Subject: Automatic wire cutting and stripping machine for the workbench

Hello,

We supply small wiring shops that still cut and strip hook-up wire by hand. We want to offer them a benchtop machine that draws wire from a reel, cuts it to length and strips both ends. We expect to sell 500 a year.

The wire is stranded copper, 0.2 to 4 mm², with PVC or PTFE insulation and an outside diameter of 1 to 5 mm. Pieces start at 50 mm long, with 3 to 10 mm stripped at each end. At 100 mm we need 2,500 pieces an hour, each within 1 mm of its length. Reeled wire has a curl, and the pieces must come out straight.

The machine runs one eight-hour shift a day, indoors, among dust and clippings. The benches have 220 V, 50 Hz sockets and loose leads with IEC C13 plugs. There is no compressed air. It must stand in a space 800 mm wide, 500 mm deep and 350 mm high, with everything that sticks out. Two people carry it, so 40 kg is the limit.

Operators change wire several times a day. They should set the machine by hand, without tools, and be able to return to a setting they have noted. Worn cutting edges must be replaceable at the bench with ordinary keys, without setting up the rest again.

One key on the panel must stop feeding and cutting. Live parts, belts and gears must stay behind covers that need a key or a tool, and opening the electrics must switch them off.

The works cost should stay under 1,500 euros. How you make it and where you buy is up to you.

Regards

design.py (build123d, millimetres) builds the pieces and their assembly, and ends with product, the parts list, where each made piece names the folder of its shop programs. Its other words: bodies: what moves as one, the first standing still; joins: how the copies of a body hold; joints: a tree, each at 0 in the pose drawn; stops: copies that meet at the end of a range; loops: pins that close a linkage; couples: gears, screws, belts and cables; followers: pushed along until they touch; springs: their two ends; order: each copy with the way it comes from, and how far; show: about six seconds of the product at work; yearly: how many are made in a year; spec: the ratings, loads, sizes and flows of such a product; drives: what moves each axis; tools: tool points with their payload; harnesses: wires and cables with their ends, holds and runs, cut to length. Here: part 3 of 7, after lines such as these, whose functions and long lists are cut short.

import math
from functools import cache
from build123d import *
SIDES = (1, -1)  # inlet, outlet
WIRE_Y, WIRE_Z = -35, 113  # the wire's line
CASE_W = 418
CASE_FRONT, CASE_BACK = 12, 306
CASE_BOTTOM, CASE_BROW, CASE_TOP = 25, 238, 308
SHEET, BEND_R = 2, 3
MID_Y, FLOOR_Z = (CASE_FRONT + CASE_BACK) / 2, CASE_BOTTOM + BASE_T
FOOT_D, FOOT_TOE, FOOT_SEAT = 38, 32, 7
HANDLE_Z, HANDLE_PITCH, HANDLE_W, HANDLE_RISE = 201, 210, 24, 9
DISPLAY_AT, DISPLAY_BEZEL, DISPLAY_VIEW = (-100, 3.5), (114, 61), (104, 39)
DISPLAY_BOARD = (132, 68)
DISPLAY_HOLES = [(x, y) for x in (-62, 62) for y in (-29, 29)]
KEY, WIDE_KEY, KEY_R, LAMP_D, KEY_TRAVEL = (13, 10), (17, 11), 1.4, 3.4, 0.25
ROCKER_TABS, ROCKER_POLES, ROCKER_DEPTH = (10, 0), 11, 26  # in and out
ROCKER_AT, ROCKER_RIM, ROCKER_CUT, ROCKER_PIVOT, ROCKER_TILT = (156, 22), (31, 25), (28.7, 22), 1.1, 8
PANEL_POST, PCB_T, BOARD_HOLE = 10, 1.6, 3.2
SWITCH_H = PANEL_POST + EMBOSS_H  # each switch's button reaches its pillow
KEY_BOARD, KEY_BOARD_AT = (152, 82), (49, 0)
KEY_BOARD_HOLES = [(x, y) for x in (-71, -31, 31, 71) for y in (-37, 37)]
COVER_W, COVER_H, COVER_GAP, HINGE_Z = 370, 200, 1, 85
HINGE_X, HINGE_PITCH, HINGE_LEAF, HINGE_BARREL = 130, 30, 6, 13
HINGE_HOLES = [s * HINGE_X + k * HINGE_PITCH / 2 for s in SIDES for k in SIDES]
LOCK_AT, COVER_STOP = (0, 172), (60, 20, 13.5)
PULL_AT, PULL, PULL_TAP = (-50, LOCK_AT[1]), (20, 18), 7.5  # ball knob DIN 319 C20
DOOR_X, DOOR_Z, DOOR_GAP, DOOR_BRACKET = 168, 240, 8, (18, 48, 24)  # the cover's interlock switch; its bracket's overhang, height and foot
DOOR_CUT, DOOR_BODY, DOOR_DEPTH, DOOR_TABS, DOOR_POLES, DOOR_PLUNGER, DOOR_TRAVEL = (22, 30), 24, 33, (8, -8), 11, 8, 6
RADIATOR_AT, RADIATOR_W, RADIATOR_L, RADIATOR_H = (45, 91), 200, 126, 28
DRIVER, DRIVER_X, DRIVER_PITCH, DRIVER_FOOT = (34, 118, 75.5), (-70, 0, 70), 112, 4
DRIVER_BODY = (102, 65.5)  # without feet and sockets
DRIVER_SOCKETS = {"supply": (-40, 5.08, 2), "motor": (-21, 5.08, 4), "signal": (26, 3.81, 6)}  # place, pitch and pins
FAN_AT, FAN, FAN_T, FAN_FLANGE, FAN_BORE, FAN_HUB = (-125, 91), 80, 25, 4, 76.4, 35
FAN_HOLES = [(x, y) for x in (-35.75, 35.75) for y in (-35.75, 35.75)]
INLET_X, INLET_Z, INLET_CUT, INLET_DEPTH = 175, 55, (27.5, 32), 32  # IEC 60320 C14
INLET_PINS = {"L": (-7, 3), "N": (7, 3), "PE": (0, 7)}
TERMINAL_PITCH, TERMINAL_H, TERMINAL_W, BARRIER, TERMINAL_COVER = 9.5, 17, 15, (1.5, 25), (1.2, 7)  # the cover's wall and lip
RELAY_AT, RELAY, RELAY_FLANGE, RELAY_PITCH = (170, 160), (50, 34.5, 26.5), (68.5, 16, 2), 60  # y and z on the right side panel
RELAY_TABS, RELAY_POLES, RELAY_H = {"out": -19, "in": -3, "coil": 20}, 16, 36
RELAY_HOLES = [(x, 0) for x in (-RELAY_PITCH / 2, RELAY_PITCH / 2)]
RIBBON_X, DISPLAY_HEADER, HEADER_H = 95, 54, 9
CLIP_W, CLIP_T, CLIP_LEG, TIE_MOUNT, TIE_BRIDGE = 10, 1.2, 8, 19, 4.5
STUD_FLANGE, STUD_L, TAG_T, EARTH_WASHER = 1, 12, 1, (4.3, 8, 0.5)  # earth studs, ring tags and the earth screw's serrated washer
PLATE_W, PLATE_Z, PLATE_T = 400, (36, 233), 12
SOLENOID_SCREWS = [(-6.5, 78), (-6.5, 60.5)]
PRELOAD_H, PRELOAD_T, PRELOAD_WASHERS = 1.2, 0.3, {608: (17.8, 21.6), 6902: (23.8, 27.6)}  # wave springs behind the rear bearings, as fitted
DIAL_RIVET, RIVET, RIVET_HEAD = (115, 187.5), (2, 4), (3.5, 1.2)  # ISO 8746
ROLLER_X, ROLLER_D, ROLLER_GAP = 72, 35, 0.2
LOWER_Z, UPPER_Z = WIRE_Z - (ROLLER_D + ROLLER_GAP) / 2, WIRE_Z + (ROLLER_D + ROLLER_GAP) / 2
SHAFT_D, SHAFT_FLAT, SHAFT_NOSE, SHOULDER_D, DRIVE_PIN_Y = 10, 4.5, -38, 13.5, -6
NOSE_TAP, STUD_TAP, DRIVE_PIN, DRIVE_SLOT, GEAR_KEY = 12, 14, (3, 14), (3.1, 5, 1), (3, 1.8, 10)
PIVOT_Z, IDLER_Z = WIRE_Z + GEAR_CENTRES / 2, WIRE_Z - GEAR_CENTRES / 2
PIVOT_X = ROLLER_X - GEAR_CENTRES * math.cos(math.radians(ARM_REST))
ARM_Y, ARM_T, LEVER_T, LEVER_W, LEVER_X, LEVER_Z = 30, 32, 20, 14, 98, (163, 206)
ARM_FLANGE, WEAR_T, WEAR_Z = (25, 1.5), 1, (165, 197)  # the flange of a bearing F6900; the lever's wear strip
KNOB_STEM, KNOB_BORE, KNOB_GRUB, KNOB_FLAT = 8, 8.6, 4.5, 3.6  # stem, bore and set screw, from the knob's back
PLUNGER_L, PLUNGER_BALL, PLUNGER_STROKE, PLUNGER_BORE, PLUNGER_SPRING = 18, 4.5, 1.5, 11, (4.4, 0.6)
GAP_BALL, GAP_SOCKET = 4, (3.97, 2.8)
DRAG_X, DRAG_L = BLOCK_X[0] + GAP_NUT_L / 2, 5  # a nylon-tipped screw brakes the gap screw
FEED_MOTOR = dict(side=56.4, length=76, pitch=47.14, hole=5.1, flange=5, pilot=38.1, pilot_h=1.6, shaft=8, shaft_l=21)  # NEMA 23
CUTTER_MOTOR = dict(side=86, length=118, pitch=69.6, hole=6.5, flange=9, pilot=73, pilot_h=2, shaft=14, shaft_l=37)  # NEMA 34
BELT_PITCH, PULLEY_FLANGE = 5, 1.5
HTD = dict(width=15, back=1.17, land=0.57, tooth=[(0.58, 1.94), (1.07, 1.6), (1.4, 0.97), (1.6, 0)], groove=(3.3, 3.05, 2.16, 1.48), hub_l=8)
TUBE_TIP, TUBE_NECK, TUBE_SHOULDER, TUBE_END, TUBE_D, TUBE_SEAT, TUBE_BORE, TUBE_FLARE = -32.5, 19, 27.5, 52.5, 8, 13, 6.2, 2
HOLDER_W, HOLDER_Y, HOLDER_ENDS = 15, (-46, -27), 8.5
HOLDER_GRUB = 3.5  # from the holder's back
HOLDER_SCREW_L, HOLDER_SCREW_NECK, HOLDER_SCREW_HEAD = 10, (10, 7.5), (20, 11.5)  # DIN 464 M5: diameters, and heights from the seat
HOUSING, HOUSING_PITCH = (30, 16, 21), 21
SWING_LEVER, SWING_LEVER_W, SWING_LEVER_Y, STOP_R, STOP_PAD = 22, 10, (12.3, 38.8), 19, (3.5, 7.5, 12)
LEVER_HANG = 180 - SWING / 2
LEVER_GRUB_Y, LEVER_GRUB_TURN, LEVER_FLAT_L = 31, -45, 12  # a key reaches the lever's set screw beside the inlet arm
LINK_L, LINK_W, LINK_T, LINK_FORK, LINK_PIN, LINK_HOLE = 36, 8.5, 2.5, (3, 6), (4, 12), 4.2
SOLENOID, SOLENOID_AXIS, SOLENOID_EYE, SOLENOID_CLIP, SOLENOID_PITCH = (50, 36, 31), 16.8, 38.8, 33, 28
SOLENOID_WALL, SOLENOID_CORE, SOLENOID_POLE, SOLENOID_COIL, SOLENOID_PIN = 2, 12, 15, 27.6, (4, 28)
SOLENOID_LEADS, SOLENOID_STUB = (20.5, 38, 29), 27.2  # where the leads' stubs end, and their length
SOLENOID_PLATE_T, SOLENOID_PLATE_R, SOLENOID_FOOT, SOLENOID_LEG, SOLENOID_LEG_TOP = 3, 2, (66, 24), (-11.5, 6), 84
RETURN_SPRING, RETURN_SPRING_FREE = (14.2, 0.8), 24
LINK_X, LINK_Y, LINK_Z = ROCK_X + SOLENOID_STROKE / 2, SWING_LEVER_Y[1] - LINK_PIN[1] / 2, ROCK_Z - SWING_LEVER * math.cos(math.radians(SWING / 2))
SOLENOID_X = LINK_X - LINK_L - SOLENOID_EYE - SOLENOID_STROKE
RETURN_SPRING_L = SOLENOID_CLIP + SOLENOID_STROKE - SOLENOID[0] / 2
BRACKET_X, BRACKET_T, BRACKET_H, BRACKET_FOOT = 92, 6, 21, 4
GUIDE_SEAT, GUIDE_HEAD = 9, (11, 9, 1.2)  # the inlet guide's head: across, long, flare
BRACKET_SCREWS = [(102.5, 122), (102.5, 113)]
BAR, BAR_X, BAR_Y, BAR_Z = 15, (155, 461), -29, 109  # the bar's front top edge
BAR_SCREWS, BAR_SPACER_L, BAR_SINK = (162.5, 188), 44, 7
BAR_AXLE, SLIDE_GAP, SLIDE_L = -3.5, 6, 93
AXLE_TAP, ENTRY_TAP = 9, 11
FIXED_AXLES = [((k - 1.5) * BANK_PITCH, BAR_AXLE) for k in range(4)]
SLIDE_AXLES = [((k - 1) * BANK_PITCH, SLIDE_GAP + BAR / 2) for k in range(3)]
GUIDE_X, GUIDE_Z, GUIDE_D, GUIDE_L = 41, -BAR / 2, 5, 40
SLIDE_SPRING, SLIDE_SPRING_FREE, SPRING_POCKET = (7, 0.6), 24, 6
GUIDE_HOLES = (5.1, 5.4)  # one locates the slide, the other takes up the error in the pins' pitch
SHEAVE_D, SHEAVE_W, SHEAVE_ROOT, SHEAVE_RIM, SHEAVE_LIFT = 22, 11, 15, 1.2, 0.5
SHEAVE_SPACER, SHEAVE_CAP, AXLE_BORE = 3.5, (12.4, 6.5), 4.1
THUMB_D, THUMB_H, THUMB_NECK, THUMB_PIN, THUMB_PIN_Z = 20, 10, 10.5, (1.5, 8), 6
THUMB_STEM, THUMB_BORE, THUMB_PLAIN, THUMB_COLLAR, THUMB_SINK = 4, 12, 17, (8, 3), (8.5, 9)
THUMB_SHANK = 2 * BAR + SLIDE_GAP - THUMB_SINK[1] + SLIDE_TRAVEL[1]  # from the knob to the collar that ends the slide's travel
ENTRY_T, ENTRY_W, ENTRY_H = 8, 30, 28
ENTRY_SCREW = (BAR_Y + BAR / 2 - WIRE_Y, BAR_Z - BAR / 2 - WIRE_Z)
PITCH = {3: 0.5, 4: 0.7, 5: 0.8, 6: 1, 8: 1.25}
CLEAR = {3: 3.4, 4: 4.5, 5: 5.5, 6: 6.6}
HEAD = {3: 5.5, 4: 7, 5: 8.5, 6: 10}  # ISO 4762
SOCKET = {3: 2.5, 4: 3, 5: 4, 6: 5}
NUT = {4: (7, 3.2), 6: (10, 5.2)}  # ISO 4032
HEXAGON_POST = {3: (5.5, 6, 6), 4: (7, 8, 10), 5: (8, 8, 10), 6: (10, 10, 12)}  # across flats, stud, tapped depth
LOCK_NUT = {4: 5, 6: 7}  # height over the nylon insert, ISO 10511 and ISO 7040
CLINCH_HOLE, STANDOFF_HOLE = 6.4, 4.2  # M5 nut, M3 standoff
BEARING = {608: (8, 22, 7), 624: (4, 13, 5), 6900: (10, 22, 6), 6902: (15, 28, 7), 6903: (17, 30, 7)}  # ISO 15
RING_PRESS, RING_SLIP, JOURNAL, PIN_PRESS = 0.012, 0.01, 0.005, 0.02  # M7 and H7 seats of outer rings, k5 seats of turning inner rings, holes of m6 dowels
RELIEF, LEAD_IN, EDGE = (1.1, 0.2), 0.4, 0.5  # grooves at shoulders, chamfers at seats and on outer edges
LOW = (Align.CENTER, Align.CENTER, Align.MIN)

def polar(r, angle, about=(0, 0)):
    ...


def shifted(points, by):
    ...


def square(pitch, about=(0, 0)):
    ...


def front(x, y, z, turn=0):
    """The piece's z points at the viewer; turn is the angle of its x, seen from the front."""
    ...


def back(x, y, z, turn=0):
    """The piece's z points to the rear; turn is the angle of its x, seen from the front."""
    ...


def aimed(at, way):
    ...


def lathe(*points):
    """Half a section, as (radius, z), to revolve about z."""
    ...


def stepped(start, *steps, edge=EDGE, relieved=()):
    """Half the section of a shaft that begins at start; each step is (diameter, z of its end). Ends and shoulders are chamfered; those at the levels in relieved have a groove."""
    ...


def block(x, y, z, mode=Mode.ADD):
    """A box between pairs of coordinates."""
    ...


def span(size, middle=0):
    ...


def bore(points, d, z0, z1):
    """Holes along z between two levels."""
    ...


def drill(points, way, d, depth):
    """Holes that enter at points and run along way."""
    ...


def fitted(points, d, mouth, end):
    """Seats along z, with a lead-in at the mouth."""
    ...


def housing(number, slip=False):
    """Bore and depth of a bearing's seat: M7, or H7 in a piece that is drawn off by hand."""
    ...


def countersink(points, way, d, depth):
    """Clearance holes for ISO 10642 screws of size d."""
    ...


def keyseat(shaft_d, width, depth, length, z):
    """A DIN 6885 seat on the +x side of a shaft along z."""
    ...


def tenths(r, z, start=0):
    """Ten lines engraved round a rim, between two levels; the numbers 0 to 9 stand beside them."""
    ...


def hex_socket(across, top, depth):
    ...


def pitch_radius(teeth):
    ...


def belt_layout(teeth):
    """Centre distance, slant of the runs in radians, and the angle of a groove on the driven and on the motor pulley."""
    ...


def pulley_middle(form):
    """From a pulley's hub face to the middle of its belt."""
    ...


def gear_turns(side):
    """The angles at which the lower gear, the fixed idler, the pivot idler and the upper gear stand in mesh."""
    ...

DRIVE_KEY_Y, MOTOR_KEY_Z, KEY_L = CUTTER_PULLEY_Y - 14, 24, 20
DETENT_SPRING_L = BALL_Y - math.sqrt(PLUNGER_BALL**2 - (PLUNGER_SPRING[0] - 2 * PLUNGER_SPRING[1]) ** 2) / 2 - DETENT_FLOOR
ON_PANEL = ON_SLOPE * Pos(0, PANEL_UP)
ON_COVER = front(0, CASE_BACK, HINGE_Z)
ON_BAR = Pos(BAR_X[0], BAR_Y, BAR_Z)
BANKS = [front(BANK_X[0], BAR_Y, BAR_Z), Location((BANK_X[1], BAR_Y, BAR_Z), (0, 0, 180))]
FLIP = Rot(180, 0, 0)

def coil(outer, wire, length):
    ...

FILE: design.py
def make_rock_housing():
    with BuildPart() as housing:
        with BuildSketch():
            SlotOverall(*HOUSING[:2])
        extrude(amount=HOUSING[2])
        fitted([(0, 0)], 12, HOUSING[2], 0)
        bore([(x, 0) for x in span(HOUSING_PITCH)], CLEAR[4], 0, HOUSING[2])
    return housing.part


def make_rock_shaft():
    """z is the machine's y."""
    nose = HOLDER_Y[0] + 0.5
    with BuildPart() as shaft:
        revolve(stepped(nose, (7.97, HOLDER_Y[1]), (13, -HOUSING[2] - 0.1), (SHAFT_D - 0.04, SWING_LEVER_Y[1]), relieved=(HOLDER_Y[1], -HOUSING[2] - 0.1)), Axis.Z)
        bore([(0, 0)], 5, nose, nose + NOSE_TAP)
        block((-5, -KNOB_FLAT), span(8), (nose, HOLDER_Y[1] - HOLDER_GRUB + 2), Mode.SUBTRACT)  # open flat: the holder slides off with its set screw in
        with Locations(Rot(0, 0, LEVER_GRUB_TURN)):  # flat for the lever's set screw
            block((SHAFT_FLAT, SHAFT_D), span(SHAFT_D), (SWING_LEVER_Y[1] - LEVER_FLAT_L, SWING_LEVER_Y[1]), Mode.SUBTRACT)
    return shaft.part


def make_swing_lever():
    """z is the machine's y; +x is up, and it hangs half its swing off -x."""
    with BuildPart() as lever:
        with BuildSketch(Plane.XY.offset(SWING_LEVER_Y[0])) as outline:
            Circle(10)
            with Locations(polar(SWING_LEVER / 2, LEVER_HANG)):
                SlotCenterToCenter(SWING_LEVER, SWING_LEVER_W, rotation=LEVER_HANG)
            fillet([v for v in outline.vertices() if -10 < v.X < -5], 4.5)
        extrude(amount=SWING_LEVER_Y[1] - SWING_LEVER_Y[0])
        fitted([(0, 0)], SHAFT_D, *SWING_LEVER_Y)
        fitted([polar(SWING_LEVER, LEVER_HANG)], LINK_PIN[0] - PIN_PRESS, *SWING_LEVER_Y[::-1])
        with Locations(Rot(0, 0, LEVER_HANG)):
            block(span(2 * LINK_FORK[1], SWING_LEVER), span(SWING_LEVER_W + 1), span(LINK_FORK[0], LINK_Y), Mode.SUBTRACT)
        drill([(0, 0, LEVER_GRUB_Y)], (*polar(1, LEVER_GRUB_TURN), 0), 4, 10)
    return lever.part


def make_swing_link():
    with BuildPart() as link:
        with BuildSketch():
            SlotCenterToCenter(LINK_L, LINK_W)
        extrude(amount=LINK_T / 2, both=True)
        bore([(x, 0) for x in span(LINK_L)], LINK_HOLE, *span(LINK_T))
    return link.part


def make_solenoid_plate():
    """In the machine's axes: an angle whose leg is screwed to the mechanism plate, and whose foot carries the solenoid."""
    t, (length, width), (left, right) = SOLENOID_PLATE_T, SOLENOID_FOOT, SOLENOID_LEG
    (near, far), under = span(width, LINK_Y), LINK_Z - SOLENOID_AXIS - t
    with BuildPart() as plate:
        with BuildSketch(Plane.YZ.offset(left)) as section:
            Polygon((PLATE_T, under), (far, under), (far, under + t), (PLATE_T + t, under + t), (PLATE_T + t, SOLENOID_LEG_TOP), (PLATE_T, SOLENOID_LEG_TOP), align=None)
            for inset in (0, t):
                fillet(section.vertices().sort_by_distance((PLATE_T + inset, under + inset, 0))[0], SOLENOID_PLATE_R + t - inset)
        extrude(amount=right - left)
        block((right - length, left), (near, far), (under, under + t))
        fillet(plate.edges().filter_by(Axis.Z).filter_by_position(Axis.Y, near - 1, far + 1), 2)
        fillet(plate.edges().filter_by(Axis.Y).group_by(Axis.Z)[-1], 2)
        drill([(x, PLATE_T, z) for x, z in SOLENOID_SCREWS], (0, 1, 0), 3, t)
        bore([(x, LINK_Y) for x in span(SOLENOID_PITCH, SOLENOID_X)], CLEAR[4], under, under + t)
    return plate.part


def make_return_spring():
    """It sits on the plunger, between the solenoid's frame and the clip; the solenoid is ordered without its own."""
    return coil(*RETURN_SPRING, RETURN_SPRING_L)


def make_inlet_bracket():
    """Its origin is on the plate, level with the wire."""
    screws = shifted(BRACKET_SCREWS, (-BRACKET_X, -WIRE_Z))
    toe, top, bottom = screws[0][0] + 4.5, screws[0][1] + 4.5, screws[1][1] - 4.5
    with BuildPart() as bracket:
        with BuildSketch(Plane.YZ):
            Polygon((-BRACKET_H / 2, 0), (top, 0), (top, BRACKET_FOOT), (BRACKET_H / 2, -WIRE_Y), (-BRACKET_H / 2, -WIRE_Y), align=None)
            with Locations((0, -WIRE_Y)):
                Circle(BRACKET_H / 2)
        extrude(amount=BRACKET_T)
        block((BRACKET_T, toe), (bottom, top), (0, BRACKET_FOOT))
        with Locations(aimed((0, 0, -WIRE_Y), (1, 0, 0))):
            fitted([(0, 0)], GUIDE_SEAT, BRACKET_T, 0)
        bore([(BRACKET_T / 2, 0)], 3, -WIRE_Y, BRACKET_H - WIRE_Y)
        bore(screws, CLEAR[4], 0, BRACKET_FOOT)
    return bracket.part


def make_inlet_guide():
    """The knurled head begins at z = 0."""
    (d, length, flare), seat = GUIDE_HEAD, (GUIDE_SEAT - 0.04) / 2
    with BuildPart() as guide:
        revolve(lathe((TUBE_BORE / 2, -BRACKET_T), (seat, -BRACKET_T), (seat, 0), (d / 2, 0), (d / 2, length - EDGE), (d / 2 - EDGE, length),
                      (TUBE_BORE / 2 + flare, length), (TUBE_BORE / 2, length - flare)), Axis.Z)
    return guide.part


# ======================================================================================== Straightener
def make_straightener_bar():
    """Its origin is the inner end of its front top edge."""
    length = BAR_X[1] - BAR_X[0]
    with BuildPart() as bar:
        block((0, length), (0, BAR), (-BAR, 0))
        with Locations(*[front(x - BAR_X[0], 0, -BAR / 2) for x in BAR_SCREWS]):
            CounterBoreHole(CLEAR[6] / 2, 5.25, BAR_SINK)
        with Locations(*[ON_BAR.inverse() * bank for bank in BANKS]):
            bore(FIXED_AXLES, 4, -AXLE_TAP, 0)
            drill([(0, 0, GUIDE_Z)], (0, -1, 0), 5, BAR)
            drill([(0, -BAR, GUIDE_Z)], (0, 1, 0), *THUMB_SINK)  # the thumbscrew's collar runs here
            drill([(s * GUIDE_X, 0, GUIDE_Z) for s in SIDES], (0, -1, 0), GUIDE_D - PIN_PRESS, BAR)
            drill([(s * GUIDE_X, 0, GUIDE_Z) for s in SIDES], (0, -1, 0), 8, SPRING_POCKET)
        drill([(length, BAR / 2, -BAR / 2)], (-1, 0, 0), 5, ENTRY_TAP)
    return bar.part


def make_bar_spacer():
    with BuildPart() as spacer:
        block((0, BAR_SPACER_L), span(BAR), (0, -BAR_Y - BAR))
        bore([(x - BAR_X[0], 0) for x in BAR_SCREWS], CLEAR[6], 0, -BAR_Y - BAR)
    return spacer.part


def make_roller_slide():
    """Its origin is the middle roller's axis, on the face that carries the rollers."""
    with BuildPart() as slide:
        block(span(SLIDE_L), span(BAR), (-BAR, 0))
        bore([(x, 0) for x, _ in SLIDE_AXLES], 4, -BAR, 0)
        drill([(0, BAR / 2, GUIDE_Z)], (0, -1, 0), CLEAR[THUMB_STEM], BAR)
        for s, d in zip(SIDES, GUIDE_HOLES):
            drill([(s * GUIDE_X, BAR / 2, GUIDE_Z)], (0, -1, 0), d, BAR)
    return slide.part


def make_grooved_roller():
    with BuildPart() as roller:
        with BuildSketch(Plane.XZ) as half:
            Polygon((0, 0), (SHEAVE_D / 2, 0), (SHEAVE_D / 2, SHEAVE_RIM), (SHEAVE_ROOT / 2 - 0.3, SHEAVE_W / 2), (SHEAVE_D / 2, SHEAVE_W - SHEAVE_RIM), (SHEAVE_D / 2, SHEAVE_W), (0, SHEAVE_W), align=None)
            fillet(half.vertices().group_by(Axis.X)[1], 1)
            chamfer(half.vertices().group_by(Axis.X)[-1].sort_by(Axis.Y)[::3], 0.3)
        revolve(axis=Axis.Z)
        bore([(0, 0)], 11, 0, SHEAVE_W)
        fitted([(0, 0)], housing(624)[0], SHEAVE_W, SHEAVE_SPACER - SHEAVE_LIFT)
    return roller.part


def make_roller_spacer():
    with BuildPart() as spacer:
        Cylinder(3.4, SHEAVE_SPACER, align=LOW)
        bore([(0, 0)], AXLE_BORE, 0, SHEAVE_SPACER)
    return spacer.part


def make_roller_cap():
    """Clamps the bearing's inner ring and keeps dust off it."""
    d, h = SHEAVE_CAP
    with BuildPart() as cap:
        revolve(lathe((0, 0), (3.4, 0), (3.4, 1), (d / 2, 1), (d / 2, h), (0, h)), Axis.Z)
        fillet(cap.edges().group_by(Axis.Z)[-1], 1.5)
        countersink([(0, 0, h)], (0, 0, -1), 4, h)
    return cap.part


def make_thumbscrew():
    """It is screwed in from behind the bar, and is captive once its knob is pinned on; the knob begins at z = 0."""
    collar, end, stem, tip = THUMB_COLLAR[0] / 2, -THUMB_SHANK - THUMB_COLLAR[1], (THUMB_STEM - 0.04) / 2, THUMB_BORE - 1
    with BuildPart() as screw:
        revolve(lathe((0, end), (collar, end), (collar, -THUMB_SHANK), (1.9, -THUMB_SHANK), (1.9, 1.5 - THUMB_SHANK), (2.5, 1.5 - THUMB_SHANK), (2.5, -THUMB_PLAIN - EDGE), (stem, -THUMB_PLAIN),
                      (stem, tip - LEAD_IN), (stem - LEAD_IN, tip), (0, tip)), Axis.Z)
        drill([(THUMB_STEM, 0, THUMB_PIN_Z)], (-1, 0, 0), THUMB_PIN[0], 2 * THUMB_STEM)
    return screw.part


def make_thumbscrew_knob():
    """Its shoulder lies on z = 0. The head's outer half is knurled, and the half toward the slide is divided."""
    top = THUMB_NECK + THUMB_H
    with BuildPart() as knob:
        revolve(lathe((0, 0), (5.5, 0), (5.5, 1), (4.5, THUMB_NECK), (THUMB_D / 2 - 1, THUMB_NECK), (THUMB_D / 2, THUMB_NECK + 1), (THUMB_D / 2, top - 1), (THUMB_D / 2 - 1, top), (0, top)), Axis.Z)
        bore([(0, 0)], THUMB_STEM, 0, THUMB_BORE)
        drill([(THUMB_D / 2, 0, THUMB_PIN_Z)], (-1, 0, 0), THUMB_PIN[0], THUMB_D)
        tenths(THUMB_D / 2, (THUMB_NECK, THUMB_NECK + THUMB_H / 2))
    return knob.part


def make_slide_spring():
    return coil(*SLIDE_SPRING, SLIDE_GAP + SPRING_POCKET)


def make_entry_plate():
    """Its origin is the wire's centre on the bar's end: x rearward, y up."""
    rear, bottom = ENTRY_SCREW[0] + BAR / 2, ENTRY_SCREW[1] - BAR / 2
    with BuildPart() as plate:
        with BuildSketch() as outline:
            with Locations((rear - ENTRY_W, bottom)):
                Rectangle(ENTRY_W, ENTRY_H, align=Align.MIN)
            chamfer(outline.vertices().group_by(Axis.Y)[-1], 3)
        extrude(amount=ENTRY_T)
        bore([(0, 0)], 10, 0, ENTRY_T)
        countersink([(*ENTRY_SCREW, ENTRY_T)], (0, 0, -1), 5, ENTRY_T)
    return plate.part


# ======================================================================================== Bought parts
def shank(d, length):
    lead = min(0.12 * d, 0.6)
    return (0, -length), (d / 2 - lead, -length), (d / 2, lead - length)


def make_cap_screw(d, length):
    with BuildPart() as screw:
        revolve(lathe(*shank(d, length), (d / 2, 0), (HEAD[d] / 2, 0), (HEAD[d] / 2, 0.9 * d), (HEAD[d] / 2 - 0.1 * d, d), (0, d)), Axis.Z)
        hex_socket(SOCKET[d], d, 0.55 * d)
    return screw.part


def make_button_screw(d, length):
    with BuildPart() as screw:
        with BuildSketch(Plane.XZ):
            with BuildLine():
                Polyline((0.39 * d, 0.55 * d), (0, 0.55 * d), *shank(d, length), (d / 2, 0), (0.95 * d, 0), (0.95 * d, 0.08 * d))
                RadiusArc((0.39 * d, 0.55 * d), (0.95 * d, 0.08 * d), 1.2 * d)
            make_face()
        revolve(axis=Axis.Z)
        hex_socket(0.6 * d, 0.55 * d, 0.35 * d)
    return screw.part


def make_countersunk_screw(d, length):
    with BuildPart() as screw:
        revolve(lathe(*shank(d, length), (d / 2, -0.62 * d), (1.12 * d, 0), (0, 0)), Axis.Z)
        hex_socket(0.62 * d, 0, 0.45 * d)
    return screw.part


def make_set_screw(d, length):
    with BuildPart() as screw:
        revolve(lathe(*shank(d, length), (d / 2, 0), (0, 0)), Axis.Z)
        hex_socket(d / 2, 0, 0.39 * min(length, 5))
    return screw.part


def make_nut(d):
    with BuildPart() as nut:
        with BuildSketch():
            RegularPolygon(NUT[d][0] / 2, 6, major_radius=False)
            Circle(d / 2, mode=Mode.SUBTRACT)
        extrude(amount=NUT[d][1])
    return nut.part


def make_insert_nut(d):
    """Its collar holds the nylon ring that locks it."""
    (across, body), top = NUT[d], LOCK_NUT[d]
    with BuildPart() as nut:
        add(make_nut(d))
        revolve(lathe((d / 2, body), (0.47 * across, body), (0.47 * across, top - 0.5), (0.4 * across, top), (d / 2, top)), Axis.Z)
    return nut.part


@cache
def make_ring(inside, outside, length):
    """A washer, bush, sleeve or standoff."""
    with BuildPart() as ring:
        Cylinder(outside / 2, length, align=LOW)
        bore([(0, 0)], inside, 0, length)
    return ring.part


def make_flange_nut():
    with BuildPart() as nut:
        revolve(lathe((2, 0), (5, 0), (5, 0.8), (3.5, 2.1), (2, 2.1)), Axis.Z)
        with Locations((0, 0, 1.4)):
            add(make_nut(4))
    return nut.part


def make_weld_stud():
    with BuildPart() as stud:
        revolve(stepped(0, (5.5, STUD_FLANGE), (3.5, 2), (4, STUD_L), edge=0.3), Axis.Z)
    return stud.part


@cache
def make_hexagon_post(d, length):
    (across, stud, tapped), neck = HEXAGON_POST[d], 1.5 * PITCH[d]
    with BuildPart() as standoff:
        with BuildSketch():
            RegularPolygon(across / 2, 6, major_radius=False)
        extrude(amount=length)
        revolve(lathe(*shank(d, stud), (d / 2, -neck), (0.4 * d, -neck), (0.4 * d, 0), (0, 0)), Axis.Z)
        bore([(0, 0)], d, length - tapped, length)
    return standoff.part


@cache
def make_cable_clip(d):
    """A P-clip as screwed down: the screw stands on z, the bundle runs along y on the +x side."""
    with BuildPart() as clip:
        with BuildSketch(Plane.XZ):
            with Locations((-CLIP_W / 2, 0)):
                Rectangle(CLIP_W / 2 + CLIP_LEG + d / 2, 2 * CLIP_T, align=Align.MIN)
            with Locations((CLIP_LEG + d / 2, CLIP_T + d / 2)):
                Circle(d / 2 + CLIP_T)
                Circle(d / 2, mode=Mode.SUBTRACT)
        extrude(amount=CLIP_W / 2, both=True)
        fillet(clip.edges().filter_by(Axis.Z).group_by(Axis.X)[0], 4)
        bore([(0, 0)], 4.4, 0, 2 * CLIP_T)
    return clip.part


def make_tie_mount():
    """The bundle lies along y on its bridge."""
    with BuildPart() as mount:
        with BuildSketch():
            RectangleRounded(TIE_MOUNT, TIE_MOUNT, 2)
        extrude(amount=1.5)
        Box(6, 9, TIE_BRIDGE, align=LOW)
        block(span(6), span(4), (1.5, 3.3), Mode.SUBTRACT)
    return mount.part


def make_clinch_nut():
    with BuildPart() as nut:
        revolve(lathe((2.5, -0.9), (CLINCH_HOLE / 2, -0.9), (CLINCH_HOLE / 2, 0), (4.35, 0), (4.35, 2), (2.5, 2)), Axis.Z)
    return nut.part


@cache
def make_dowel(d, length):
    with BuildPart() as pin:
        revolve(stepped(0, (d, length), edge=0.1 * d), Axis.Z)
    return pin.part


def make_spring_pin(d, length):
    with BuildPart() as pin:
        revolve(stepped(-length / 2, (d, length / 2), edge=0.1 * d), Axis.Z)
        Hole(0.3 * d)
        block(span(0.12 * d), (0, d), span(length), Mode.SUBTRACT)
    return pin.part

def make_dial_rivet():
    (d, length), (head, height) = RIVET, RIVET_HEAD
    with BuildPart() as rivet:
        with BuildSketch(Plane.XZ):
            with BuildLine():
                Polyline((0, height), *shank(d, length), (d / 2, 0), (head / 2, 0))
                TangentArc((0, height), (head / 2, 0), tangent=(1, 0))
            make_face()
        revolve(axis=Axis.Z)
    return rivet.part


def make_gap_ball():
    with BuildPart() as ball:
        Sphere(GAP_BALL / 2)
    return ball.part


def make_key(size, length, edge):
    with BuildPart() as key:
        with BuildSketch():
            SlotOverall(length, size)
        extrude(amount=size)
        chamfer(key.edges().filter_by(Plane.XY), edge)
    return key.part


def make_circlip():
    with BuildPart() as clip:
        with BuildSketch():
            with Locations((0, 0.36)):
                Circle(6.24)
            with Locations((2.7, -5.9), (-2.7, -5.9)):
                Circle(1.6)
                Circle(0.75, mode=Mode.SUBTRACT)
            Circle(4.8, mode=Mode.SUBTRACT)
            Rectangle(2.4, 9, align=(Align.CENTER, Align.MAX), mode=Mode.SUBTRACT)
        extrude(amount=1)
    return clip.part


@cache
def make_inner_ring(number):
    d, outside, width = BEARING[number]
    with BuildPart() as ring:
        add(make_ring(d, d + 0.32 * (outside - d), width))
        chamfer(ring.edges().filter_by(GeomType.CIRCLE).group_by(SortBy.RADIUS)[0], 0.2)
    return ring.part


@cache
def make_outer_ring(number):
    d, outside, width = BEARING[number]
    with BuildPart() as ring:
        add(make_ring(d + 0.32 * (outside - d) + 0.5, outside, width))
        chamfer(ring.edges().filter_by(GeomType.CIRCLE).group_by(SortBy.RADIUS)[-1], 0.3)
    return ring.part


def make_flanged_ring():
    """The outer ring of a bearing F6900; its flange lies on z = 0."""
    with BuildPart() as ring:
        add(make_outer_ring(6900))
        add(make_ring(BEARING[6900][1] - 2, *ARM_FLANGE))
    return ring.part


@cache
def make_preload_washer(number):
    """A wave spring of three waves, pressed to its working height."""
    rise = (PRELOAD_H - PRELOAD_T) / 2
    rims = [Edge.make_spline([(*polar(d / 2, a), rise + polar(rise, 3 * a)[0]) for a in range(0, 360, 10)], periodic=True) for d in PRELOAD_WASHERS[number]]
    with BuildPart() as washer:
        extrude(Face.make_surface_from_curves(*rims), amount=PRELOAD_T, dir=(0, 0, 1))
    return washer.part


def make_motor_case(side, length, pitch, hole, flange, pilot, pilot_h, shaft, shaft_l):
    rear_cap = length / 5
    with BuildPart() as case:
        with BuildSketch() as stator:
            Rectangle(side - 0.8, side - 0.8)
        extrude(stator.sketch, amount=-length)
        for z, thick in ((0, flange), (rear_cap - length, rear_cap)):
            with BuildSketch(Plane.XY.offset(z)):
                RectangleRounded(side, side, 1)
            extrude(amount=-thick)
        with BuildSketch(Plane.XY.offset(-flange)):  # room for the screws
            with Locations(*square(side)):
                RectangleRounded(side - pitch + 2 * hole, side - pitch + 2 * hole, hole)
        extrude(amount=-length, mode=Mode.SUBTRACT)
        Cylinder(pilot / 2, pilot_h, align=LOW)
        block(span(10), (0, -side / 2 - 2), span(6, rear_cap / 2 - length))  # the leads' grommet
        bore(square(pitch), hole, -flange, 0)
        bore([(0, 0)], shaft + 0.1, -20, pilot_h)
    return case.part


def make_feed_motor_shaft():
    with BuildPart() as shaft:
        revolve(stepped(-19.9, (FEED_MOTOR["shaft"], FEED_MOTOR["shaft_l"])), Axis.Z)
        block((3.5, 5), span(8), (6, FEED_MOTOR["shaft_l"]), Mode.SUBTRACT)
    return shaft.part


def make_cutter_motor_shaft():
    with BuildPart() as shaft:
        revolve(stepped(-19.9, (CUTTER_MOTOR["shaft"], CUTTER_MOTOR["shaft_l"])), Axis.Z)
        keyseat(CUTTER_MOTOR["shaft"], 5, 3, KEY_L, MOTOR_KEY_Z)
    return shaft.part


def make_pulley(form, teeth, bore_d, hub, flange=0):
    """The hub's face lies on z = 0. A groove lies on +x, with the keyway or, without one, a set screw; another set screw lies on +y. Only a motor's pulley has flanges."""
    mouth, floor, depth, corner = form["groove"]
    rim, face, hub_l = pitch_radius(teeth) - form["land"], form["width"] + 2, form["hub_l"]
    with BuildSketch() as groove:
        Polygon((0.3, mouth / 2), (-depth, floor / 2), (-depth, -floor / 2), (0.3, -mouth / 2), align=None)
        fillet(groove.vertices().sort_by(Axis.X)[:2], corner)
    with BuildPart() as pulley:
        with BuildSketch(Plane.XY.offset(hub_l)):
            Circle(rim)
            with PolarLocations(rim, teeth):
                add(groove.sketch, mode=Mode.SUBTRACT)
        extrude(amount=face + 2 * PULLEY_FLANGE)
        if flange:
            with Locations((0, 0, hub_l), (0, 0, hub_l + PULLEY_FLANGE + face)):
                Cylinder(flange / 2, PULLEY_FLANGE, align=LOW)
        Cylinder(hub / 2, hub_l, align=LOW)
        Hole(bore_d / 2)
        drill([(0, 0, hub_l / 2)], (0, 1, 0), 4, hub)
        if form is HTD:
            block((0, bore_d / 2 + 2.3), span(5), (0, 2 * pulley_middle(form)), Mode.SUBTRACT)
        else:
            drill([(0, 0, hub_l / 2)], (1, 0, 0), 4, hub)
    return pulley.part


def make_belt(form, teeth):
    """The driven pulley turns about the origin, the motor's on +x."""
    centres, slant, _, _ = belt_layout(teeth)
    r1, r2, run = pitch_radius(teeth[0]), pitch_radius(teeth[1]), centres * math.cos(slant)
    top, wrap = 90 - math.degrees(slant), r2 * (math.pi - 2 * slant)

    def along(s, out):
        if s < run:
            return polar(s, top - 90, polar(r1 + out, top))
        if s < run + wrap:
            return polar(r2 + out, top - math.degrees((s - run) / r2), (centres, 0))
        if s < 2 * run + wrap:
            return polar(s - run - wrap, -top - 90, polar(r2 + out, -top, (centres, 0)))
        return polar(r1 + out, -top - math.degrees((s - 2 * run - wrap) / r1))

    flank = [(u, -form["land"] - depth) for u, depth in form["tooth"]]
    tooth = [(-u, out) for u, out in flank[::-1]] + flank
    ends = [along(s, form["back"]) for s in (0, run, run + wrap, 2 * run + wrap)]
    with BuildPart() as belt:
        with BuildSketch():
            with BuildLine():
                Line(*ends[:2])
                ThreePointArc(ends[1], (centres + r2 + form["back"], 0), ends[2])
                Line(*ends[2:])
                ThreePointArc(ends[3], (-r1 - form["back"], 0), ends[0])
            make_face()
            Polygon(*[along((k + 0.5) * BELT_PITCH + u, out) for k in range(teeth[2]) for u, out in tooth][::-1], align=None, mode=Mode.SUBTRACT)
        extrude(amount=form["width"] / 2, both=True)
    return belt.part


def make_solenoid_frame():
    length, width, height = SOLENOID
    with BuildPart() as frame:
        Box(*SOLENOID, align=LOW)
        block(span(length - 2 * SOLENOID_WALL), span(width), (SOLENOID_WALL, height), Mode.SUBTRACT)
        with Locations(aimed((-length / 2, 0, SOLENOID_AXIS), (1, 0, 0))):
            Cylinder(SOLENOID_CORE / 2, SOLENOID_POLE, align=LOW)  # the fixed core, which the plunger meets
        drill([(-length / 2, 0, SOLENOID_AXIS)], (1, 0, 0), SOLENOID_PIN[0] + 0.2, SOLENOID_POLE)
        drill([(length / 2, 0, SOLENOID_AXIS)], (-1, 0, 0), SOLENOID_CORE + 0.2, SOLENOID_WALL)
        bore([(x, 0) for x in span(SOLENOID_PITCH)], 4, 0, SOLENOID_WALL)
    return frame.part


def make_solenoid_coil():
    length, width, height = SOLENOID
    inside = length - 2 * SOLENOID_WALL
    with BuildPart() as winding:
        with Locations(aimed((0, 0, SOLENOID_AXIS), (1, 0, 0))):
            Cylinder(SOLENOID_COIL / 2, inside)
        for x in span(inside - 1):  # the bobbin's ends
            block(span(1, x), span(width - 0.5), (2 * SOLENOID_AXIS - height, height))
        drill([(-inside / 2, 0, SOLENOID_AXIS)], (1, 0, 0), SOLENOID_CORE + 0.2, inside)
        with Locations(*[Pos(x, 0) * aimed(SOLENOID_LEADS, (0, -1, 0)) for x in span(2)]):
            Cylinder(0.6, SOLENOID_STUB, align=LOW)
    return winding.part


def make_solenoid_plunger():
    """As it stands when drawn in. Its push pin is not used."""
    face, end = SOLENOID_POLE - SOLENOID[0] / 2, SOLENOID_CLIP + 11
    with BuildPart() as plunger:
        for start, d, length in ((face - SOLENOID_PIN[1], *SOLENOID_PIN), (face, SOLENOID_CORE, end - face), (SOLENOID_CLIP, SOLENOID_CORE + 3.2, 0.6)):
            with Locations(aimed((start, 0, SOLENOID_AXIS), (1, 0, 0))):
                Cylinder(d / 2, length, align=LOW)
        block((SOLENOID_CLIP + 1, end), span(3.6), span(SOLENOID_CORE, SOLENOID_AXIS), Mode.SUBTRACT)
        drill([(SOLENOID_EYE, -SOLENOID_CORE / 2, SOLENOID_AXIS)], (0, 1, 0), LINK_PIN[0], SOLENOID_CORE)
    return plunger.part


def make_holder_screw():
    """A knurled thumb screw, whose neck bears on the tube holder."""
    (neck, under), (head, top) = HOLDER_SCREW_NECK, HOLDER_SCREW_HEAD
    with BuildPart() as screw:
        revolve(lathe(*shank(5, HOLDER_SCREW_L), (2.5, 0), (neck / 2, 0), (neck / 2, under), (head / 2 - 0.5, under), (head / 2, under + 0.5),
                      (head / 2, top - 0.5), (head / 2 - 0.5, top), (0, top)), Axis.Z)
    return screw.part


def make_drag_screw():
    """Its nylon tip ends on z = 0."""
    with BuildPart() as screw:
        revolve(stepped(0, (2, 1), (4, DRAG_L), edge=0.2), Axis.Z)
        hex_socket(2, DRAG_L, 1.5)
    return screw.part


def make_detent_body():
    with BuildPart() as body:
        revolve(stepped(-PLUNGER_L, (8, 0), edge=0.6), Axis.Z)
        bore([(0, 0)], PLUNGER_BALL + 0.1, -PLUNGER_BORE, 0)
        hex_socket(4, 3.2 - PLUNGER_L, 3.2)
    return body.part


def make_detent_ball():
    with BuildPart() as ball:
        with Locations((0, 0, PLUNGER_STROKE - PLUNGER_BALL / 2)):
            Sphere(PLUNGER_BALL / 2)
    return ball.part


def make_detent_spring():
    """It comes in the plunger."""
    return coil(*PLUNGER_SPRING, DETENT_SPRING_L)


def make_home_sensor():
    with BuildPart() as sensor:
        Box(6, 13, 10.8, align=LOW)
        block(span(7), span(5), (3.2, 11), Mode.SUBTRACT)
    return sensor.part


def make_eyelet():
    with BuildPart() as eyelet:
        revolve(lathe((3.25, -ENTRY_T), (4.95, -ENTRY_T), (4.95, 0), (6.5, 0), (6.5, 2), (3.25, 2)), Axis.Z)
        fillet(eyelet.edges().group_by(Axis.Z)[-1], 1.2)
    return eyelet.part


def make_foot():
    with BuildPart() as foot:
        Cone(FOOT_TOE / 2, FOOT_D / 2, CASE_BOTTOM, align=(Align.CENTER, Align.CENTER, Align.MAX))
        fillet(foot.edges().group_by(Axis.Z)[0], 2.3)
        bore([(0, 0)], 6.4, -CASE_BOTTOM, 0)
        bore([(0, 0)], 13, -CASE_BOTTOM, -FOOT_SEAT)
    return foot.part


def make_handle_strap():
    end = HANDLE_PITCH / 2 - 12
    with BuildPart() as strap:
        with BuildSketch(Plane.XZ):
            with BuildLine():
                ThreePointArc((-end, 0), (0, HANDLE_RISE - 3), (end, 0))
                ThreePointArc((-end, 2.5), (0, HANDLE_RISE), (end, 2.5))
                for s in SIDES:
                    Line((s * end, 0), (s * end, 2.5))
            make_face()
        extrude(amount=HANDLE_W / 2 - 1, both=True)
    return strap.part


def make_handle_cap():
    with BuildPart() as cap:
        with BuildSketch():
            RectangleRounded(24, HANDLE_W + 2, 2)
        extrude(amount=3.5)
        chamfer(cap.edges().group_by(Axis.Z)[-1], 1)
        countersink([(0, 0, 3.5)], (0, 0, -1), 5, 3.5)
    return cap.part


def hinge_leaf(side, barrel):
    with BuildPart() as leaf:
        block((side * (HINGE_BARREL / 2 + 0.3), side * 25), span(50), (0, HINGE_LEAF))
        fillet(leaf.edges().filter_by(Axis.Z).sort_by(lambda e: side * e.center().X)[-2:], 3)
        block((0, side * 7), barrel, (0.5, HINGE_LEAF))
        with Locations(aimed((0, barrel[0], HINGE_BARREL / 2), (0, 1, 0))):
            Cylinder(HINGE_BARREL / 2 - 0.2, barrel[1] - barrel[0], align=LOW)
        with Locations(aimed((0, 0, HINGE_BARREL / 2), (0, 1, 0))):  # the pin is fast in the fixed leaf
            Cylinder(3 if side < 0 else 3.03, 49.5 + side * 0.5, mode=Mode.ADD if side < 0 else Mode.SUBTRACT)
        countersink([(side * HINGE_PITCH / 2, y, HINGE_LEAF) for y in span(HINGE_PITCH)], (0, 0, -1), 5, HINGE_LEAF)
    return leaf.part


def make_fixed_leaf():
    return hinge_leaf(-1, (-25, 6))


def make_moving_leaf():
    return hinge_leaf(1, (6.2, 25))


def make_lock_barrel():
    with BuildPart() as barrel:
        with BuildSketch():
            Circle(8)
            Rectangle(16, 13.5, mode=Mode.INTERSECT)
        extrude(amount=-16)
        Cylinder(9.5, 2, align=LOW)
        chamfer(barrel.edges().group_by(Axis.Z)[-1], 0.8)
        Hole(5.55)
        bore([(0, 0)], 13.1, 0.45, 2)
    return barrel.part


def make_lock_plug():
    with BuildPart() as plug:
        revolve(stepped(-16.1, (11, 0.5), (13, 2), edge=0.3), Axis.Z)
        block(span(2.3), span(6.8), (-13, 2), Mode.SUBTRACT)
        block(span(7), span(7), (-18, -16.1))
        bore([(0, 0)], 4, -18, -13.5)
    return plug.part


def make_lock_cam():
    with BuildPart() as cam:
        with BuildSketch(Plane.XY.offset(-16.1)):
            with Locations((11.75, 0)):
                RectangleRounded(36.5, 13, 3)
            Rectangle(7.05, 7.05, mode=Mode.SUBTRACT)
        extrude(amount=-2)
    return cam.part


def make_lock_nut():
    with BuildPart() as nut:
        with BuildSketch(Plane.XY.offset(-SHEET)):
            RegularPolygon(9.5, 6, major_radius=False)
            Circle(8, mode=Mode.SUBTRACT)
        extrude(amount=-2.5)
    return nut.part


def make_cover_knob():
    d, height = PULL
    with BuildPart() as knob:
        with Locations((0, 0, height - d / 2)):
            Sphere(d / 2)
        split(bisect_by=Plane.XY)
        bore([(0, 0)], 5, 0, PULL_TAP)
    return knob.part


def make_fan_frame():
    with BuildPart() as frame:
        with BuildSketch(Plane.XY, Plane.XY.offset(FAN_T - FAN_FLANGE)):
            RectangleRounded(FAN, FAN, 3.5)
        extrude(amount=FAN_FLANGE)
        Cylinder(FAN / 2 - 0.2, FAN_T, align=LOW)
        bore([(0, 0)], FAN_BORE, 0, FAN_T)
        with BuildSketch():
            Circle(FAN_HUB / 2)
            Rectangle(FAN - 2, 4)
            Rectangle(4, FAN - 2)
        extrude(amount=3)
        Cylinder(4, 18, align=LOW)
        bore(FAN_HOLES, 4.3, 0, FAN_T)
    return frame.part


def make_fan_rotor():
    with BuildPart() as rotor:
        revolve(stepped(3.4, (FAN_HUB, FAN_T - 0.5), edge=1), Axis.Z)
        with Locations((0, 0, 14)):
            with PolarLocations(25, 7):
                Box(22, 1.2, 20, rotation=(45, 0, 0))
        bore([(0, 0)], 8.1, 3.4, 18.1)
    return rotor.part


def terminal(size, k):
    """The place of a supply's screw terminal, counted from the front."""
    return size[0] / 2 - 9.5, 3 + (k + 0.5) * TERMINAL_PITCH - size[1] / 2


def make_supply(size, holes, thread, terminals):
    length, width, height = size
    with BuildPart() as supply:
        Box(*size, align=LOW)
        block((length / 2 - 17, length / 2), span(width), (2, height), Mode.SUBTRACT)
        with Locations(terminal(size, (terminals - 1) / 2)):
            Box(TERMINAL_W, terminals * TERMINAL_PITCH, TERMINAL_H, align=LOW)
            with GridLocations(0, TERMINAL_PITCH, 1, terminals + 1):
                Box(TERMINAL_W, *BARRIER, align=LOW)
            with GridLocations(0, TERMINAL_PITCH, 1, terminals):
                Cylinder(3.3, TERMINAL_H + 2.5, align=LOW)
        with Locations((-8.5, 0, height)):  # vents
            with GridLocations(10, 0, int(length / 10) - 3, 1):
                Box(4, width - 20, 2, mode=Mode.SUBTRACT)
        bore(holes, thread, 0, thread + 0.5)
    return supply.part


def make_terminal_cover(size, terminals):
    """It comes with the supply, and clips over its terminals."""
    (wall, lip), end, top = TERMINAL_COVER, size[0] / 2, size[2] - 0.5
    along = span(terminals * TERMINAL_PITCH + BARRIER[0], terminal(size, (terminals - 1) / 2)[1])
    with BuildPart() as cover:
        block((end - 16.7, end), along, (top - wall, top))
        block((end - wall, end), along, (top - lip, top))
    return cover.part


def make_stop_relay():
    with BuildPart() as relay:
        Box(*RELAY, align=LOW)
        with BuildSketch():
            RectangleRounded(*RELAY_FLANGE[:2], 3)
        extrude(amount=RELAY_FLANGE[2])
        bore(RELAY_HOLES, CLEAR[4], 0, RELAY_FLANGE[2])
        with Locations(*[(x, y, RELAY[2]) for x in RELAY_TABS.values() for y in span(RELAY_POLES)]):
            Box(0.8, 6.3, RELAY_H - RELAY[2], align=LOW)
    return relay.part


def make_driver():
    width, length, height = DRIVER
    with BuildPart() as driver:
        Box(width, length, DRIVER_FOOT, align=LOW)
        Box(width, *DRIVER_BODY, align=LOW)
        for y, pitch, pins in DRIVER_SOCKETS.values():  # for plug-in terminals
            across, deep = (15.4, 8) if pitch > 5 else (11.4, 6)
            block(span(across + 2), span(pins * pitch + 3, y), (0, height))
            block(span(across), span(pins * pitch + 1, y), (height - deep, height), Mode.SUBTRACT)
        bore([(0, y) for y in span(DRIVER_PITCH)], CLEAR[4], 0, DRIVER_FOOT)
    return driver.part


def make_mains_inlet():
    w, h = INLET_CUT
    with BuildPart() as inlet:
        with BuildSketch():
            RectangleRounded(31, 36, 2)
        extrude(amount=3)
        with BuildSketch():
            RectangleRounded(w - 0.4, h - 0.4, 2.3)
        extrude(amount=-24)
        with BuildSketch(Plane.XY.offset(3)):
            Polygon((-12.3, -3.3), (12.3, -3.3), (12.3, 8.3), (7.3, 13.3), (-7.3, 13.3), (-12.3, 8.3), align=None)
        extrude(amount=-16.5, mode=Mode.SUBTRACT)
        for x, y in INLET_PINS.values():
            block(span(2, x), span(4, y), (-14, 1.5))
            block(span(0.8, x), span(6.3, y), (-INLET_DEPTH, -24))
        with BuildSketch(Plane.XZ):  # snaps
            Polygon((w / 2 - 0.5, -SHEET - 7), (w / 2 + 0.7, -SHEET - 0.1), (w / 2 - 0.5, -SHEET - 0.1), align=None)
            mirror(about=Plane.YZ)
        extrude(amount=4, both=True)
        with BuildSketch(Plane.XY.offset(3)):  # the fuse drawer
            with Locations((0, -10.2)):
                Rectangle(24, 8)
                Rectangle(23, 7, mode=Mode.SUBTRACT)
        extrude(amount=-1.5, mode=Mode.SUBTRACT)
    return inlet.part


def make_switch_housing():
    w, h = ROCKER_CUT
    with BuildPart() as housing:
        with BuildSketch():
            RectangleRounded(*ROCKER_RIM, 3)
        extrude(amount=2.2)
        chamfer(housing.edges().group_by(Axis.Z)[-1], 0.5)
        block(span(w - 0.3), span(h - 0.3), (-17, 0))
        with BuildSketch(Plane.XZ):  # snaps
            Polygon((w / 2 - 0.2, -11), (w / 2 + 0.6, -SHEET - 0.05), (w / 2 - 0.2, -SHEET - 0.05), align=None)
            mirror(about=Plane.YZ)
        extrude(amount=5, both=True)
        block(span(20.4), span(15.4), (-5.5, 3), Mode.SUBTRACT)
        drill([(0, -9, ROCKER_PIVOT)], (0, 1, 0), 1.3, 18)
        with Locations(*[(x, y, -ROCKER_DEPTH) for x in ROCKER_TABS for y in span(ROCKER_POLES)]):
            Box(0.8, 6.3, 9, align=LOW)
    return housing.part


def make_switch_rocker():
    """Its pivot is the y axis."""
    with BuildPart() as rocker:
        with BuildSketch(Plane.XZ):
            Circle(10)
            Polygon((0, 2.5), (-10, 4), (-10, -2), (10, -2), (10, 4), align=None, mode=Mode.INTERSECT)
        extrude(amount=7.5, both=True)
        Cylinder(0.6, 17.8, rotation=(90, 0, 0))
    return rocker.part


def make_interlock_switch():
    w, h = DOOR_CUT
    with BuildPart() as housing:
        with BuildSketch():
            RectangleRounded(w + 3, h + 3, 1.5)
        extrude(amount=2)
        block(span(w - 0.3), span(h - 0.3), (-DOOR_BODY, 0))
        with BuildSketch(Plane.YZ):  # snaps
            Polygon((h / 2 - 0.2, -11), (h / 2 + 0.6, -SHEET - 0.05), (h / 2 - 0.2, -SHEET - 0.05), align=None)
            mirror(about=Plane.YZ)
        extrude(amount=5, both=True)
        bore([(0, 0)], DOOR_PLUNGER + 0.1, -2 * DOOR_TRAVEL - 2, 2)
        with Locations(*[(x, y, -DOOR_DEPTH) for x in span(DOOR_POLES) for y in DOOR_TABS]):
            Box(6.3, 0.8, DOOR_DEPTH - DOOR_BODY, align=LOW)
    return housing.part


def make_interlock_plunger():
    """As the shut cover holds it."""
    with BuildPart() as plunger:
        revolve(stepped(-2 * DOOR_TRAVEL, (DOOR_PLUNGER, DOOR_GAP), edge=1), Axis.Z)
    return plunger.part


def make_display():
    with BuildPart() as display:
        block(span(DISPLAY_BOARD[0]), span(DISPLAY_BOARD[1]), (-PCB_T, 0))
        Box(*DISPLAY_BEZEL, PANEL_POST, align=LOW)
        block(span(DISPLAY_VIEW[0]), span(DISPLAY_VIEW[1]), (PANEL_POST - 3, PANEL_POST), Mode.SUBTRACT)
        block(span(9, DISPLAY_HEADER), span(33), (-PCB_T - HEADER_H, -PCB_T))  # 20-way box header
        block(span(6.4, DISPLAY_HEADER), span(30.4), (-PCB_T - HEADER_H, -PCB_T - 2.5), Mode.SUBTRACT)
        bore(DISPLAY_HOLES, CLEAR[3], -PCB_T, 0)
    return display.part


def make_display_glass():
    with BuildPart() as glass:
        Box(*DISPLAY_VIEW, 2.6, align=LOW)
    return glass.part


def make_key_switch():
    with BuildPart() as switch:
        Box(6, 6, 3.5, align=LOW)
        with GridLocations(6, 4.5, 2, 2):
            Box(0.8, 0.7, 1.3, align=LOW)
        bore([(0, 0)], 3.6, 0.5, 3.5)
    return switch.part


def make_key_button():
    with BuildPart() as button:
        revolve(stepped(0.5 + KEY_TRAVEL, (3.5, SWITCH_H), edge=0.1), Axis.Z)
    return button.part


def make_lamp():
    with BuildPart() as lamp:
        Cylinder(2, PANEL_POST / 2, align=LOW)
        Cylinder(1.5, PANEL_POST, align=LOW)
        fillet(lamp.edges().group_by(Axis.Z)[-1], 1.2)
    return lamp.part


SCREWS = {
    "Base screw": ("ISO7380", 5, 12), "Foot screw": ("ISO4762", 6, 20), "Handle screw": ("ISO10642", 5, 10), "Hinge screw": ("ISO10642", 5, 12),
    "Cam screw": ("ISO7380", 4, 4), "Radiator screw": ("ISO7380", 4, 10), "Driver screw": ("ISO4762", 4, 10), "Fan screw": ("ISO7380", 4, 12),
    "Motor supply screw": ("ISO7380", 4, 8), "Logic supply screw": ("ISO7380", 3, 6), "Earth screw": ("ISO7380", 4, 10), "Main board screw": ("ISO4762", 3, 6),
    "Panel screw": ("ISO7380", 3, 6), "Panel board screw": ("ISO4762", 3, 6), "Plate screw": ("ISO4762", 5, 12), "Pillar screw": ("ISO4762", 6, 16),
    "Motor plate screw": ("ISO4762", 6, 30), "Roller screw": ("ISO4762", 5, 12), "Stud screw": ("ISO4762", 5, 16), "Feed motor screw": ("ISO4762", 5, 12),
    "Feed pulley set screw": ("ISO4026", 4, 8), "Motor pulley set screw": ("ISO4026", 4, 5), "Knob set screw": ("ISO4026", 4, 10), "Control block screw": ("ISO4762", 5, 20),
    "Cutter screw": ("ISO4762", 6, 20), "Cutter block screw": ("ISO4762", 5, 10), "Drive box screw": ("ISO4762", 4, 12), "Ear screw": ("ISO10642", 4, 10),
    "Cap screw": ("ISO10642", 3, 8), "Lower blade screw": ("ISO7380", 3, 6), "Upper blade screw": ("ISO7380", 3, 10), "Frame screw": ("ISO7380", 3, 5),
    "Cutter motor screw": ("ISO4762", 6, 16), "Cutter pulley set screw": ("ISO4026", 4, 12), "Pinion set screw": ("ISO4026", 4, 5), "Flag screw": ("ISO7380", 3, 8),
    "Flag set screw": ("ISO4026", 4, 6), "Sensor block screw": ("ISO4762", 4, 20), "Sensor board screw": ("ISO4762", 3, 8), "Housing screw": ("ISO4762", 4, 30),
    "Holder set screw": ("ISO4026", 4, 5), "Tube set screw": ("ISO4026", 4, 5), "Lever set screw": ("ISO4026", 4, 5), "Solenoid screw": ("ISO7380", 4, 5),
    "Solenoid plate screw": ("ISO4762", 3, 10), "Bracket screw": ("ISO4762", 4, 12), "Guide set screw": ("ISO4026", 3, 6), "Bar screw": ("ISO4762", 6, 30),
    "Axle screw": ("ISO10642", 4, 20), "Entry screw": ("ISO10642", 5, 16), "Clip screw": ("ISO7380", 4, 8),
    "Cover knob screw": ("ISO7380", 5, 8), "Feed mount screw": ("ISO4762", 5, 12), "Cutter mount screw": ("ISO4762", 6, 16),
}
DOWELS = {"Lift stop pin": (4, 16), "Swing stop pin": (4, 20), "Link pin": LINK_PIN, "Block dowel": (4, 16), "Guide pin": (GUIDE_D, GUIDE_L)}
BEARINGS = {"Lower front": 6900, "Lower rear": 608, "Idler": 6900, "Drive front": 6903, "Drive rear": 6902, "Base": 6902, "Box": 6900, "Roller": 624}


@cache
def screw(name):
    standard, d, length = SCREWS[name]
    return {"ISO4762": make_cap_screw, "ISO7380": make_button_screw, "ISO10642": make_countersunk_screw, "ISO4026": make_set_screw}[standard](d, length)


def dowel(name):
    return make_dowel(*DOWELS[name])


def inner(name):
    return make_inner_ring(BEARINGS[name])


def outer(name):
    return make_outer_ring(BEARINGS[name])


def bearing_on(name, r, angle, z):
    """The place of a set screw whose tip bears on a shaft at radius r."""
    return aimed((*polar(r + SCREWS[name][2], angle), z), (*polar(1, angle), 0))


# ======================================================================================== Assembly
RACE, IN_SEAT = BEARING[6900][2], Rot(0, 90, 0)
HANDLES = [Location(Plane((s * CASE_W / 2, MID_Y, HANDLE_Z), (0, 1, 0), (s, 0, 0))) for s in SIDES]
HANDLE_ENDS = [handle * Pos(x, 0) for handle in HANDLES for x in span(HANDLE_PITCH)]
HINGES = [back(s * HINGE_X, CASE_BACK, HINGE_Z, 90) for s in SIDES]
HINGE_FIXINGS = [back(x, CASE_BACK, z) for z in span(HINGE_PITCH, HINGE_Z) for x in HINGE_HOLES]  # on the shell, then on the cover
ON_LOCK = back(LOCK_AT[0], CASE_BACK, HINGE_Z + LOCK_AT[1], 90)
ON_PULL = ON_COVER * Pos(*PULL_AT) * FLIP
ON_DOOR = back(DOOR_X, CASE_BACK - SHEET - DOOR_GAP, DOOR_Z)
ON_RADIATOR, ON_FAN = ON_COVER * Pos(*RADIATOR_AT, SHEET), ON_COVER * Pos(*FAN_AT, SHEET)
ON_ROCKER = ON_PANEL * Pos(*ROCKER_AT)
PANEL_POSTS = [*shifted(DISPLAY_HOLES, DISPLAY_AT), *shifted(KEY_BOARD_HOLES, KEY_BOARD_AT)]

LOWER_SHAFTS = [back(s * ROLLER_X, 0, LOWER_Z, gear_turns(s)[0]) for s in SIDES]
FIXED_IDLERS = [back(s * PIVOT_X, 0, IDLER_Z, gear_turns(s)[1]) for s in SIDES]
PIVOTS = [back(s * PIVOT_X, 0, PIVOT_Z, gear_turns(s)[2]) for s in SIDES]
UPPER_SHAFTS = [back(s * ROLLER_X, 0, UPPER_Z, gear_turns(s)[3]) for s in SIDES]
SHAFTS, IDLERS = LOWER_SHAFTS + UPPER_SHAFTS, FIXED_IDLERS + PIVOTS
ARM_SEATS = [p * Pos(0, 0, ARM_Y) * turn * Pos(0, 0, -ARM_T / 2) for p in UPPER_SHAFTS for turn in (Location(), FLIP)]
